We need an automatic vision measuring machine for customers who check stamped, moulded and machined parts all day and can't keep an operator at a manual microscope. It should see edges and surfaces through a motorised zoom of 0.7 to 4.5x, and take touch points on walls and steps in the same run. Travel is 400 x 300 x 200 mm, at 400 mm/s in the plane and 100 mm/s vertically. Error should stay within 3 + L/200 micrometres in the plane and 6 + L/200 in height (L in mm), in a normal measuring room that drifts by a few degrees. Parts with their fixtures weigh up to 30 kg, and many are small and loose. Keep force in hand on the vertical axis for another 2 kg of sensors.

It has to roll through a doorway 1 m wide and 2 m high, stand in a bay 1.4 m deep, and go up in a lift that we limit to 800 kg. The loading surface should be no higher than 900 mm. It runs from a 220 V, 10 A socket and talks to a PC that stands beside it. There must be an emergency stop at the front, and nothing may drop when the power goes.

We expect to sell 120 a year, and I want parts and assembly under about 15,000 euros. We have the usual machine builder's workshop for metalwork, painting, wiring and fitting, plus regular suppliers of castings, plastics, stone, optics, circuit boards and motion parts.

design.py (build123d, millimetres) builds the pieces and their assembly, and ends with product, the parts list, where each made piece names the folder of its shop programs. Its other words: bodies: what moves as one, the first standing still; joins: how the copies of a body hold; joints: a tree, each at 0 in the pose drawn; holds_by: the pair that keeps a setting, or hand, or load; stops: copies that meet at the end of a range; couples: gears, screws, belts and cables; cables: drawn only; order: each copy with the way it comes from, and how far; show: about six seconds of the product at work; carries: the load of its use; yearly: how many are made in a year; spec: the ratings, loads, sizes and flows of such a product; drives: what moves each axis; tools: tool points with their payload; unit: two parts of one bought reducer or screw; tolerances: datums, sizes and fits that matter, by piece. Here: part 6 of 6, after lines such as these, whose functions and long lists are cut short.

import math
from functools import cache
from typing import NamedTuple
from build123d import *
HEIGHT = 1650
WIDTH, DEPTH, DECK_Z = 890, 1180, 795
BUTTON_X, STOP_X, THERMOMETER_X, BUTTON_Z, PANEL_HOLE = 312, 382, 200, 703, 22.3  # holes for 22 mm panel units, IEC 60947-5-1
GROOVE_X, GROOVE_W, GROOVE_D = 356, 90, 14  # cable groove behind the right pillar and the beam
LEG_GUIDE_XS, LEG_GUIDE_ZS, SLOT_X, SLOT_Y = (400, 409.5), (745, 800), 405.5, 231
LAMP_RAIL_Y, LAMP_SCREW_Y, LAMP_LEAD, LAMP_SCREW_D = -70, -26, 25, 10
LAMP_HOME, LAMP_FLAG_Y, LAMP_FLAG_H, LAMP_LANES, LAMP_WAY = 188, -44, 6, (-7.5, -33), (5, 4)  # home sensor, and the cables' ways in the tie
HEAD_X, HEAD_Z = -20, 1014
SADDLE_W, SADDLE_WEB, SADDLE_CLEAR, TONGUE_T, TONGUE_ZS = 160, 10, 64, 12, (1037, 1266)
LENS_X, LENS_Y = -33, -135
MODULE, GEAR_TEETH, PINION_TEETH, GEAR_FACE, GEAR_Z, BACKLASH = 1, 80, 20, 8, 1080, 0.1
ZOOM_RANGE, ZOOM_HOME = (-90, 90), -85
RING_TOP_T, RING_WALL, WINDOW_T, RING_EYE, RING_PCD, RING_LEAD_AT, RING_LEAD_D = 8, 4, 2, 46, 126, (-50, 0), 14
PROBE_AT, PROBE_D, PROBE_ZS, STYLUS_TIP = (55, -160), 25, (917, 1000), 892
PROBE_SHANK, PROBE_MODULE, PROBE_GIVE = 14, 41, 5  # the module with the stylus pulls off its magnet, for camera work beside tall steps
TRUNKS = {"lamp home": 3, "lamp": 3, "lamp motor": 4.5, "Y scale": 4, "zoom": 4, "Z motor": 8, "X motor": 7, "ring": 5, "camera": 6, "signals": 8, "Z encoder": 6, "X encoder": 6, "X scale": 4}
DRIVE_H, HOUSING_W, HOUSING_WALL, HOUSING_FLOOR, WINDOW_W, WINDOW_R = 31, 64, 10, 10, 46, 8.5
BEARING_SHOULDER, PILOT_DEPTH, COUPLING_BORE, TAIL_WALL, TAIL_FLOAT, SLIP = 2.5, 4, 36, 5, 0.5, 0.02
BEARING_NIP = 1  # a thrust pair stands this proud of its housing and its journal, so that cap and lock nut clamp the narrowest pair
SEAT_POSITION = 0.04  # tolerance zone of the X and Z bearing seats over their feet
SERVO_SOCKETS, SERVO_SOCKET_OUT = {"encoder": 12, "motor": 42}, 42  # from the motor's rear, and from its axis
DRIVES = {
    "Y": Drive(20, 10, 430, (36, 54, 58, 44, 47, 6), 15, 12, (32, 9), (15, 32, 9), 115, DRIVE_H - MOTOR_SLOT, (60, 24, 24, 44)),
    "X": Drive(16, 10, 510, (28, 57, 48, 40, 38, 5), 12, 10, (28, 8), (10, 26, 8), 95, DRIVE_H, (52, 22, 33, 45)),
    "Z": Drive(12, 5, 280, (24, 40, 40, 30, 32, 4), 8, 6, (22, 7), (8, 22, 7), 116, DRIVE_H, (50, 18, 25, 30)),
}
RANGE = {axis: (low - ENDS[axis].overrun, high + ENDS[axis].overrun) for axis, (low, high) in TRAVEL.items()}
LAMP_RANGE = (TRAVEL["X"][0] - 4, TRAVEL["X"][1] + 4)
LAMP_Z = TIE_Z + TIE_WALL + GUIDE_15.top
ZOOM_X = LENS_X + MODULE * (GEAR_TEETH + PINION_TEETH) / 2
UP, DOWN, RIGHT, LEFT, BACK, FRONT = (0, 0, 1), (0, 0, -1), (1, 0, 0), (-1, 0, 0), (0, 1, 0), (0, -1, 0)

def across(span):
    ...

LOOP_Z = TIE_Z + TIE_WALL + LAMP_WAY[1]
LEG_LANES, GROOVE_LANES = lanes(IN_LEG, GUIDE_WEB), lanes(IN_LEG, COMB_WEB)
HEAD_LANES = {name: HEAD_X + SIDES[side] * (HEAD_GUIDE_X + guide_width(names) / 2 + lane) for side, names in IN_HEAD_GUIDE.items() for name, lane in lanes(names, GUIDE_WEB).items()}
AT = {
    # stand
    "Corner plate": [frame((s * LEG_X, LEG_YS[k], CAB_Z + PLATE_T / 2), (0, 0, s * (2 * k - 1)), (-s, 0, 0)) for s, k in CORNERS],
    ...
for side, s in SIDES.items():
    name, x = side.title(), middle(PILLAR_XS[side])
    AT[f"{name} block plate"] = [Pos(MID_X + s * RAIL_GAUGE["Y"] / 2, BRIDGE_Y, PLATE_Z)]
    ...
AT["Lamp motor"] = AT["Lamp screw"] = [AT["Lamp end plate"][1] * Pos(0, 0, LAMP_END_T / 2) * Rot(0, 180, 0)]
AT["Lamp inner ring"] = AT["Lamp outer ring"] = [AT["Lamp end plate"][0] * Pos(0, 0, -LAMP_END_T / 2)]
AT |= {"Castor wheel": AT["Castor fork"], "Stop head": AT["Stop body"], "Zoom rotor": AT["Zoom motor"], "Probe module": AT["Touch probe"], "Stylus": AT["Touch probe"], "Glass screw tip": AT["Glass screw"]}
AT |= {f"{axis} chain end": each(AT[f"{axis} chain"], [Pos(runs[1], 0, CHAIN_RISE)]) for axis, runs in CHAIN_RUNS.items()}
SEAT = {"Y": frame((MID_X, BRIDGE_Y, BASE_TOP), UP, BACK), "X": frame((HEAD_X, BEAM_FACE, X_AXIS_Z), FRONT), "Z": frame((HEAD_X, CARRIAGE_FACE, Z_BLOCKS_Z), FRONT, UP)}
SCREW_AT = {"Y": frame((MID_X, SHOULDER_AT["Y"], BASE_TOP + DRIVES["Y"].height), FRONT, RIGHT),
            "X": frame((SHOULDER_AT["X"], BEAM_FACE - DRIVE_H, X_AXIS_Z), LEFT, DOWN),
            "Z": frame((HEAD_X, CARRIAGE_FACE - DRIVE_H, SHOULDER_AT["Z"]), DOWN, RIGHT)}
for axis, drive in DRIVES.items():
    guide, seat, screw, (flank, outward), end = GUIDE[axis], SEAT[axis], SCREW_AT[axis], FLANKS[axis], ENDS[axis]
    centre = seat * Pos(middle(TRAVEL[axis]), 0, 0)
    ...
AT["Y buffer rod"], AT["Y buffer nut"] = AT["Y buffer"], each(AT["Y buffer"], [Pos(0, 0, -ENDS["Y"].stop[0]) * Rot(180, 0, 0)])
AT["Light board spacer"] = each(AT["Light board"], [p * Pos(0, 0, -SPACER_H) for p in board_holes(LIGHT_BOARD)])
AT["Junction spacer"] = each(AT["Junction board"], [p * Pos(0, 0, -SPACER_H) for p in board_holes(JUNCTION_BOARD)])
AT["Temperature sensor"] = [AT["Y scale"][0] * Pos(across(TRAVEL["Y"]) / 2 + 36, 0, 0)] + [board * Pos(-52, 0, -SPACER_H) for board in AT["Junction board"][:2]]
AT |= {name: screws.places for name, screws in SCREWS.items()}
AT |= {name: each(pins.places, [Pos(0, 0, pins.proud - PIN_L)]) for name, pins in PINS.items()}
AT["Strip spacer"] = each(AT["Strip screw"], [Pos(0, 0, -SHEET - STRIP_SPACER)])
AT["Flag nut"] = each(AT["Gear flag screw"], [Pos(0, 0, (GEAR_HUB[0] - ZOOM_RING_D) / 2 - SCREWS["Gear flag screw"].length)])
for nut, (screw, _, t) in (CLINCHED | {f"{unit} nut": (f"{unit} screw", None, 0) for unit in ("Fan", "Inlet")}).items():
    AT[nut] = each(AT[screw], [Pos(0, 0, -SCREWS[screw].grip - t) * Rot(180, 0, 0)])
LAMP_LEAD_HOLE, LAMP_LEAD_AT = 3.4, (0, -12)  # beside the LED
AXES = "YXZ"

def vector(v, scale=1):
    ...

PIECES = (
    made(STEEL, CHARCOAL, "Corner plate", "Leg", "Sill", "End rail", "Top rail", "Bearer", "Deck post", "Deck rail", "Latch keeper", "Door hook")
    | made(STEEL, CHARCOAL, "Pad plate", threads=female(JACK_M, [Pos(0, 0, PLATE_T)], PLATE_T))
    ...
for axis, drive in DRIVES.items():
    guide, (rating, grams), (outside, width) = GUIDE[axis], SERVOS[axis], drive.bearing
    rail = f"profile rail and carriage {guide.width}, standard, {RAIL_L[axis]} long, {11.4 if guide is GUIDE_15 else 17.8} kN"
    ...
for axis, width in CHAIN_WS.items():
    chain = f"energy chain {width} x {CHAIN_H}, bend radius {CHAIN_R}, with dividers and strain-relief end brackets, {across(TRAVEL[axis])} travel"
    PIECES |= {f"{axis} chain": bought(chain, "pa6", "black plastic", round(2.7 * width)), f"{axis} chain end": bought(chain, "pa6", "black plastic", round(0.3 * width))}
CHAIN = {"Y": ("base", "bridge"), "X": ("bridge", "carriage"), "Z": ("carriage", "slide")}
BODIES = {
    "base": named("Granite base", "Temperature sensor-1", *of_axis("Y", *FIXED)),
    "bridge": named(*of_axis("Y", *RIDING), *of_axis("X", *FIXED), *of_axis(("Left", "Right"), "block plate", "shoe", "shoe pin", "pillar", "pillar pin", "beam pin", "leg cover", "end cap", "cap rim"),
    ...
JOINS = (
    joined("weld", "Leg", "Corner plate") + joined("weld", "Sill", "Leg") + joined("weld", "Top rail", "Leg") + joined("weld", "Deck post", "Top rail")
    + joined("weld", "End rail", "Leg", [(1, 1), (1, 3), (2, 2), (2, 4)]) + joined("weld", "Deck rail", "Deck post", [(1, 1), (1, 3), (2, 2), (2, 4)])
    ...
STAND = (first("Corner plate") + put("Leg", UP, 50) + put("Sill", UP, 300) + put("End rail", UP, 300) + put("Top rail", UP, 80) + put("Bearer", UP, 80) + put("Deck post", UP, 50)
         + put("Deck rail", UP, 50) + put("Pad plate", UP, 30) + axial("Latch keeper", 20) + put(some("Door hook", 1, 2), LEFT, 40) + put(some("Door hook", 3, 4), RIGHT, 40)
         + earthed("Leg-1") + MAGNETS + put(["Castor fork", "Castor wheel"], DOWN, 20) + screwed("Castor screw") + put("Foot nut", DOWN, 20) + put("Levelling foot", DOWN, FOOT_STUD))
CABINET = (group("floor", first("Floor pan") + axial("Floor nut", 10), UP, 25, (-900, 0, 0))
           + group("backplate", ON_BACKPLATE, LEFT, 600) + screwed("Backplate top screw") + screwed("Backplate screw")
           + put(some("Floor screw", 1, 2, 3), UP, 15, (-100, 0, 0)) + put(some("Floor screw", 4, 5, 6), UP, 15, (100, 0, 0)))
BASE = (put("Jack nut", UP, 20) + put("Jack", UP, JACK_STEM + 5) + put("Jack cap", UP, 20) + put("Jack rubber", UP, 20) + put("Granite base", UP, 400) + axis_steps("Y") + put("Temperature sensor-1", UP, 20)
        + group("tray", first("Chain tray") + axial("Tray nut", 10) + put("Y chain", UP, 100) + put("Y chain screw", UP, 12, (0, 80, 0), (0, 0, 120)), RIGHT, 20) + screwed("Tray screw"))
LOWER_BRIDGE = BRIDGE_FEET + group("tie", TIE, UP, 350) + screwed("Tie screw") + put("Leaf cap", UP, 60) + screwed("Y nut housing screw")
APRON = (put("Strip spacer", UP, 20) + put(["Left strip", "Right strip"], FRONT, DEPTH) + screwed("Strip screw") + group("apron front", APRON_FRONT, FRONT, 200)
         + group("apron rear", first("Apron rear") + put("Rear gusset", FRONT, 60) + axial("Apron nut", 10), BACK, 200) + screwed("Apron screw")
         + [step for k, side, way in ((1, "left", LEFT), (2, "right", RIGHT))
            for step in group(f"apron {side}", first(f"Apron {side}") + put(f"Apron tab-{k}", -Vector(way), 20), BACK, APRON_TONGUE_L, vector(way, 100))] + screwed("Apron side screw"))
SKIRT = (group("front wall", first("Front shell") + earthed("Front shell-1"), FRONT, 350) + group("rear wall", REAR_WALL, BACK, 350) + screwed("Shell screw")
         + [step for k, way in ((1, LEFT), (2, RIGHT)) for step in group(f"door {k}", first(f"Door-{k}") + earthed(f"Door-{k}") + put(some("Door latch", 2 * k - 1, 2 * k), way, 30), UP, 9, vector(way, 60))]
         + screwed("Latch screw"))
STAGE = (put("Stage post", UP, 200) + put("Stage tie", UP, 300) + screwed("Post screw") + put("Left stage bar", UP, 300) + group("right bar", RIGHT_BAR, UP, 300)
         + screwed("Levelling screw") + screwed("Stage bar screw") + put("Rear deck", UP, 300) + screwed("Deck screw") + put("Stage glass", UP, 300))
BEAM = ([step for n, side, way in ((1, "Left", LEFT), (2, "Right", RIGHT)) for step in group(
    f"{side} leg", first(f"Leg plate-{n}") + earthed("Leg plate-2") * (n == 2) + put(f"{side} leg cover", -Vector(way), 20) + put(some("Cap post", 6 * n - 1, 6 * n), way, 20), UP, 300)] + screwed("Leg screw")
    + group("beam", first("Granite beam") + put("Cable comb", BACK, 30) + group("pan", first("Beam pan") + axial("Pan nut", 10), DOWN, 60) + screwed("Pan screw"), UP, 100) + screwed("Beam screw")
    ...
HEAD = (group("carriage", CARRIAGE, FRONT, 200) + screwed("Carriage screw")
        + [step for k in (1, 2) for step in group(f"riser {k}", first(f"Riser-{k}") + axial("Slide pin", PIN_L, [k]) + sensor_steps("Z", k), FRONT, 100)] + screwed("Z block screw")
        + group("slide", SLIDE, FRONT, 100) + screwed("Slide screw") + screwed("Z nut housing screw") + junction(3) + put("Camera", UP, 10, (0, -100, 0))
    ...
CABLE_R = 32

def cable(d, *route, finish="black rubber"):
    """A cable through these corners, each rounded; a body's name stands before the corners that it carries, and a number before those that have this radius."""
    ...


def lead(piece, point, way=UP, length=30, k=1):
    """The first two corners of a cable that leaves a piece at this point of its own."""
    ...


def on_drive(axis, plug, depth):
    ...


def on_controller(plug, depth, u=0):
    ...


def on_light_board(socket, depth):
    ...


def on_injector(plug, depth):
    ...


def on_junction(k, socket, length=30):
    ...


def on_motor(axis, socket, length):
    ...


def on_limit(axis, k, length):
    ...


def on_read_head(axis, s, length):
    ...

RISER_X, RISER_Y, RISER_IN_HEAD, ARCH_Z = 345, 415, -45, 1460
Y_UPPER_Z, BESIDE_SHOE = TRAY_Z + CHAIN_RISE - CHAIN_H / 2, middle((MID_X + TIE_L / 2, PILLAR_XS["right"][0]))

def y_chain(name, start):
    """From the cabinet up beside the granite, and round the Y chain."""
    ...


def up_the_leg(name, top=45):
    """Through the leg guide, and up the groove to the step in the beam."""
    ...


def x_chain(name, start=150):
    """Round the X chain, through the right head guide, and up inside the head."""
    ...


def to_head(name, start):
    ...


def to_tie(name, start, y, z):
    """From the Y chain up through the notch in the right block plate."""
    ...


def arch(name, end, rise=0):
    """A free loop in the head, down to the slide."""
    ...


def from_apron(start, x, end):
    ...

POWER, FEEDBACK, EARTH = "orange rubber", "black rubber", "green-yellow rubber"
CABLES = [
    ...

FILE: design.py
    cable(3, *from_apron(lead("Thermometer socket", (0, 0, -26), DOWN), THERMOMETER_X, on_controller("signals", 206, 10))),
    *[cable(TRUNKS[f"X {plug}"], *y_chain(f"X {plug}", on_drive("X", plug, 240)), *up_the_leg(f"X {plug}", 10), (GROOVE_X + GROOVE_LANES[f"X {plug}"], 203, 1215),
            (GROOVE_X + GROOVE_LANES[f"X {plug}"], 185, 1290), *on_motor("X", plug, 108)[::-1], finish=finish) for plug, finish in (("motor", POWER), ("encoder", FEEDBACK))],
    *[cable(TRUNKS[f"Z {plug}"], *to_head(f"Z {plug}", on_drive("Z", plug, 250)), *on_motor("Z", plug, HEAD_LANES[f"Z {plug}"] - 18 - HEAD_X - SERVO_SOCKET_OUT)[::-1], finish=finish)
      for plug, finish in (("motor", POWER), ("encoder", FEEDBACK))],
    cable(8, *y_chain("signals", on_controller("signals", 260)), *up_the_leg("signals", 60), *on_junction(1, "in", 40)[::-1]),
    cable(8, "bridge", *on_junction(1, "out", 55), (150, 207, 1231), (150, 200, 1174), *x_chain("signals", 70)[:-1], (HEAD_X + 110, RISER_IN_HEAD, 1340), (HEAD_X + 110, 60, 1402), *on_junction(2, "in", 36)[::-1]),
    cable(8, "carriage", *on_junction(2, "out", 55), (HEAD_X + 110, 79, 1440), (HEAD_X + 110, -40, 1440), "slide", (HEAD_X + 60, -125, 1440), (HEAD_X + 60, -125, 1300), *on_junction(3, "in", 30)[::-1]),
    cable(TRUNKS["ring"], *to_head("ring", on_light_board("ring", 268)), *arch("ring", lead("Ring light body", (*RING_LEAD_AT, -RING_TOP_T)), 12)),
    cable(4, *to_head("zoom", on_light_board("zoom", 276)), *arch("zoom", lead("Zoom motor", (0, 0, -51), DOWN), -10)),
    cable(6, *to_head("camera", on_injector("camera", 152)), *arch("camera", lead("Camera", (0, 0, 66)))),
    cable(4.5, *to_tie("lamp motor", on_light_board("lamp motor", 282), 250, 728), (232, 250, 728), (232, 90, 728), *lead("Lamp motor", (-21, 0, -30), LEFT, 40)[::-1]),
    cable(3, *to_tie("lamp home", on_light_board("lamp home", 294), 230, LOOP_Z + 5), (BESIDE_SHOE, 230, LOOP_Z + 5), (BESIDE_SHOE, 0, LOOP_Z + 5), 10, (BESIDE_SHOE, LAMP_FLAG_Y, LOOP_Z),
          lead("Lamp home sensor", (18, 0, 4))[0]),
    cable(3, *to_tie("lamp", on_light_board("lamp", 288), 240, LOOP_Z), (BESIDE_SHOE, 240, LOOP_Z), 9.5, (BESIDE_SHOE, LAMP_LANES[0], LOOP_Z),
          CABLE_R, (-158, LAMP_LANES[0], LOOP_Z), "lamp", (-158, LAMP_LANES[1], LOOP_Z),  # a loop that rolls in the tie's channel
          9.5, (LENS_X + 27, LAMP_LANES[1], LOOP_Z), (LENS_X + 27, LAMP_LANES[1], 725), (LENS_X + 27, -62, 750), (LENS_X + 27, LENS_Y + LAMP_LEAD_AT[1], 750),
          (LENS_X + 27, LENS_Y + LAMP_LEAD_AT[1], 700), (LENS_X, LENS_Y + LAMP_LEAD_AT[1], 700), lead("Lamp LED", (*LAMP_LEAD_AT, 1))[0]),
    cable(4, "bridge", *on_read_head("Y", 1, 22), 16, (-287, 12, 720), (244, 9, 720), (244, SLOT_Y + LEG_LANES["Y scale"], 720), *up_the_leg("Y scale", 55), *on_junction(1, "scale", 25)[::-1]),
    cable(3, "bridge", *on_limit("X", 1, 100), (-376, 88, 1270), (-320, 100, 1248), (70, 100, 1248), (97, 135, 1256), (97, 175, 1256), (97, 175, 1204), on_junction(1, "first")[0]),
    cable(3, "bridge", *on_limit("X", 2, 178), (396, 88, 1262), (396, 150, 1262), (50, 165, 1262), (50, 165, 1204), *on_junction(1, "second", 12)[::-1]),
    cable(4, "carriage", *on_read_head("X", 1, HEAD_X - 18 - HEAD_LANES["X scale"]), (HEAD_LANES["X scale"], 38, 1182), 14, (HEAD_LANES["X scale"], 38, TONGUE_ZS[1]), (HEAD_LANES["X scale"], -27, TONGUE_ZS[1]),
          CABLE_R, (HEAD_X - 105, -27, 1330), (HEAD_X - 105, 50, 1429), *on_junction(2, "scale", 25)[::-1]),
    cable(3, "carriage", *on_limit("Z", 1, 15), (HEAD_X + 100, -13, 1090), (HEAD_X + 100, -13, 1200), (HEAD_X + 90, -12, 1240), (HEAD_X + 90, -12, 1300), (HEAD_X + 100, -13, 1330), (HEAD_X + 100, 42, 1420), *on_junction(2, "first", 18)[::-1]),
    cable(3, "carriage", *on_limit("Z", 2, 37), (HEAD_X + 100, -13, 1441), (HEAD_X + 100, 48, 1441), *on_junction(2, "second", 24)[::-1]),
    cable(4, "slide", *on_read_head("Z", -1, 32), (HEAD_X - 78, -112, 1198), *on_junction(3, "scale", 17)[::-1]),
    cable(3, "slide", *lead("Touch probe", (0, 0, across(PROBE_ZS) + 28), UP, 190), *on_junction(3, "first", 20)[::-1]),
    cable(3, "slide", *lead("Zoom home sensor", (18, 0, 4), RIGHT, 22), (HEAD_X - 61, -106, 1110), (HEAD_X - 61, -106, 1234), *on_junction(3, "second", 11)[::-1]),
]

THRUST = {"Y": (715, 2150, 400), "X": (360, 1080, 400), "Z": (720, 2160, 100)}  # rated and peak N at 90 % efficiency, and mm/s
WAY = {"Y": BACK, "X": RIGHT, "Z": UP}
STRIKES = {"Y": ("Right block plate-1", "Y buffer rod"), "X": ("Saddle-1", "X buffer"), "Z": ("Riser-2", "Z buffer")}
TOLERANCES = {}
for axis in "XZ":  # the datums are the foot, the face round the bearing seat, and a side
    (outside, width), tail_r = DRIVES[axis].bearing, DRIVES[axis].tail[1] / 2
    for piece, face, side, r, z in (("drive housing", -BEARING_NIP, HOUSING_W / 2, outside / 2, -width), ("tail block", 0, tail_r + TAIL_WALL, tail_r + SLIP / 2, width / 2)):
        TOLERANCES[f"{axis} {piece}"] = {"general": "ISO 2768-mK", "datums": [[0, -DRIVE_H, z], [side - 1, 1 - DRIVE_H, face], [side, 0, z]],
                                         "features": [{"at": [r, 0, z], "size": "H7", "position": SEAT_POSITION}]}
product = {
    "name": "Moving-bridge vision measuring machine",
    "yearly": 120,
    "pieces": PIECES,
    "bodies": BODIES,
    "joins": JOINS,
    "joints": [{"name": axis, "type": "slide", "on": CHAIN[axis][0], "moves": CHAIN[axis][1], "at": vector(SEAT[axis].position), "axis": vector(WAY[axis]), "range": list(RANGE[axis])} for axis in AXES]
    + [{"name": f"{axis} screw", "type": "hinge", "on": CHAIN[axis][0], "moves": f"{axis} screw", "at": vector(SCREW_AT[axis].position), "axis": vector(WAY[axis])} for axis in AXES]
    + [{"name": "stylus", "type": "slide", "on": "slide", "moves": "stylus", "at": [*PROBE_AT, PROBE_ZS[0]], "axis": vector(UP), "range": [0, PROBE_GIVE], "holds_by": "load"},
       {"name": "zoom", "type": "hinge", "on": "slide", "moves": "zoom ring", "at": [LENS_X, LENS_Y, GEAR_Z], "axis": vector(UP), "range": list(ZOOM_RANGE)},
       {"name": "zoom rotor", "type": "hinge", "on": "slide", "moves": "zoom rotor", "at": [ZOOM_X, LENS_Y, GEAR_Z], "axis": vector(UP)},
       {"name": "lamp", "type": "slide", "on": "bridge", "moves": "lamp", "at": [LENS_X, LAMP_RAIL_Y, LAMP_Z], "axis": vector(RIGHT), "range": list(LAMP_RANGE)},
       {"name": "lamp screw", "type": "hinge", "on": "bridge", "moves": "lamp screw", "at": vector(AT["Lamp screw"][0].position), "axis": vector(RIGHT)}],
    "stops": [{"joint": axis, "at": RANGE[axis][k], "between": [striker, f"{buffer}-{2 * k + 1}"]} for axis, (striker, buffer) in STRIKES.items() for k in (0, 1)]
    + [{"joint": "lamp", "at": LAMP_RANGE[k], "between": ["Lamp block-1", f"Lamp end plate-{k + 1}"]} for k in (0, 1)]
    + [{"joint": "stylus", "at": at, "between": ["Stylus-1", "Probe module-1"]} for at in (0, PROBE_GIVE)],
    "couples": [{"follows": f"{axis} screw", "drive": axis, "ratio": -360 / DRIVES[axis].lead, "between": [f"{axis} ball screw-1", f"{axis} ball nut-1"], "unit": True} for axis in AXES]
    + [{"follows": "lamp screw", "drive": "lamp", "ratio": -360 / LAMP_LEAD, "between": ["Lamp screw-1", "Lamp nut-1"], "unit": True},
       {"follows": "zoom rotor", "drive": "zoom", "ratio": -GEAR_TEETH / PINION_TEETH, "between": ["Zoom pinion-1", "Zoom gear-1"]}],
    "drives": [{"joint": axis, "by": [f"{axis} motor-1", f"{axis} rotor-1"], "rated": rated, "peak": peak, "speed": speed, "brake": axis == "Z"} for axis, (rated, peak, speed) in THRUST.items()]
    + [{"joint": "lamp", "by": ["Lamp motor-1", "Lamp screw-1"], "rated": 25, "peak": 60, "speed": 400},
       {"joint": "zoom", "by": ["Zoom motor-1", "Zoom rotor-1"], "rated": 0.2, "peak": 0.4, "speed": 90}],
    "tools": [{"on": "Touch probe-1", "at": [*PROBE_AT, STYLUS_TIP], "payload_kg": 2}],  # further sensors on the slide, taken at the stylus
    "carries": [{"on": ["Stage glass-1"], "newtons": 300}],
    "tolerances": TOLERANCES,
    "cables": CABLES,
    "order": STAND + CABINET + BASE + LOWER_BRIDGE + STAGE + BEAM + HEAD + SKIRT + APRON,
    "show": [{"move": {"Y": -150, "X": -180, "lamp": -180}, "seconds": 1.2}, {"light": True, "move": {"Z": -80, "zoom": 70}, "seconds": 1},
             {"move": {"X": 150, "lamp": 150}, "seconds": 1.2}, {"move": {"Y": 90, "zoom": -60}, "seconds": 1}, {"move": {"Z": 70}, "seconds": 1.5},
             {"move": {"Y": 0, "X": 0, "lamp": 0, "Z": 0, "zoom": 0}, "seconds": 0.9}],
    "spec": {"size": [WIDTH, None, HEIGHT], "grams": 650000, "volts": 220, "watts": 1000},  # the watts are the sum of motors and supplies, an estimate
}
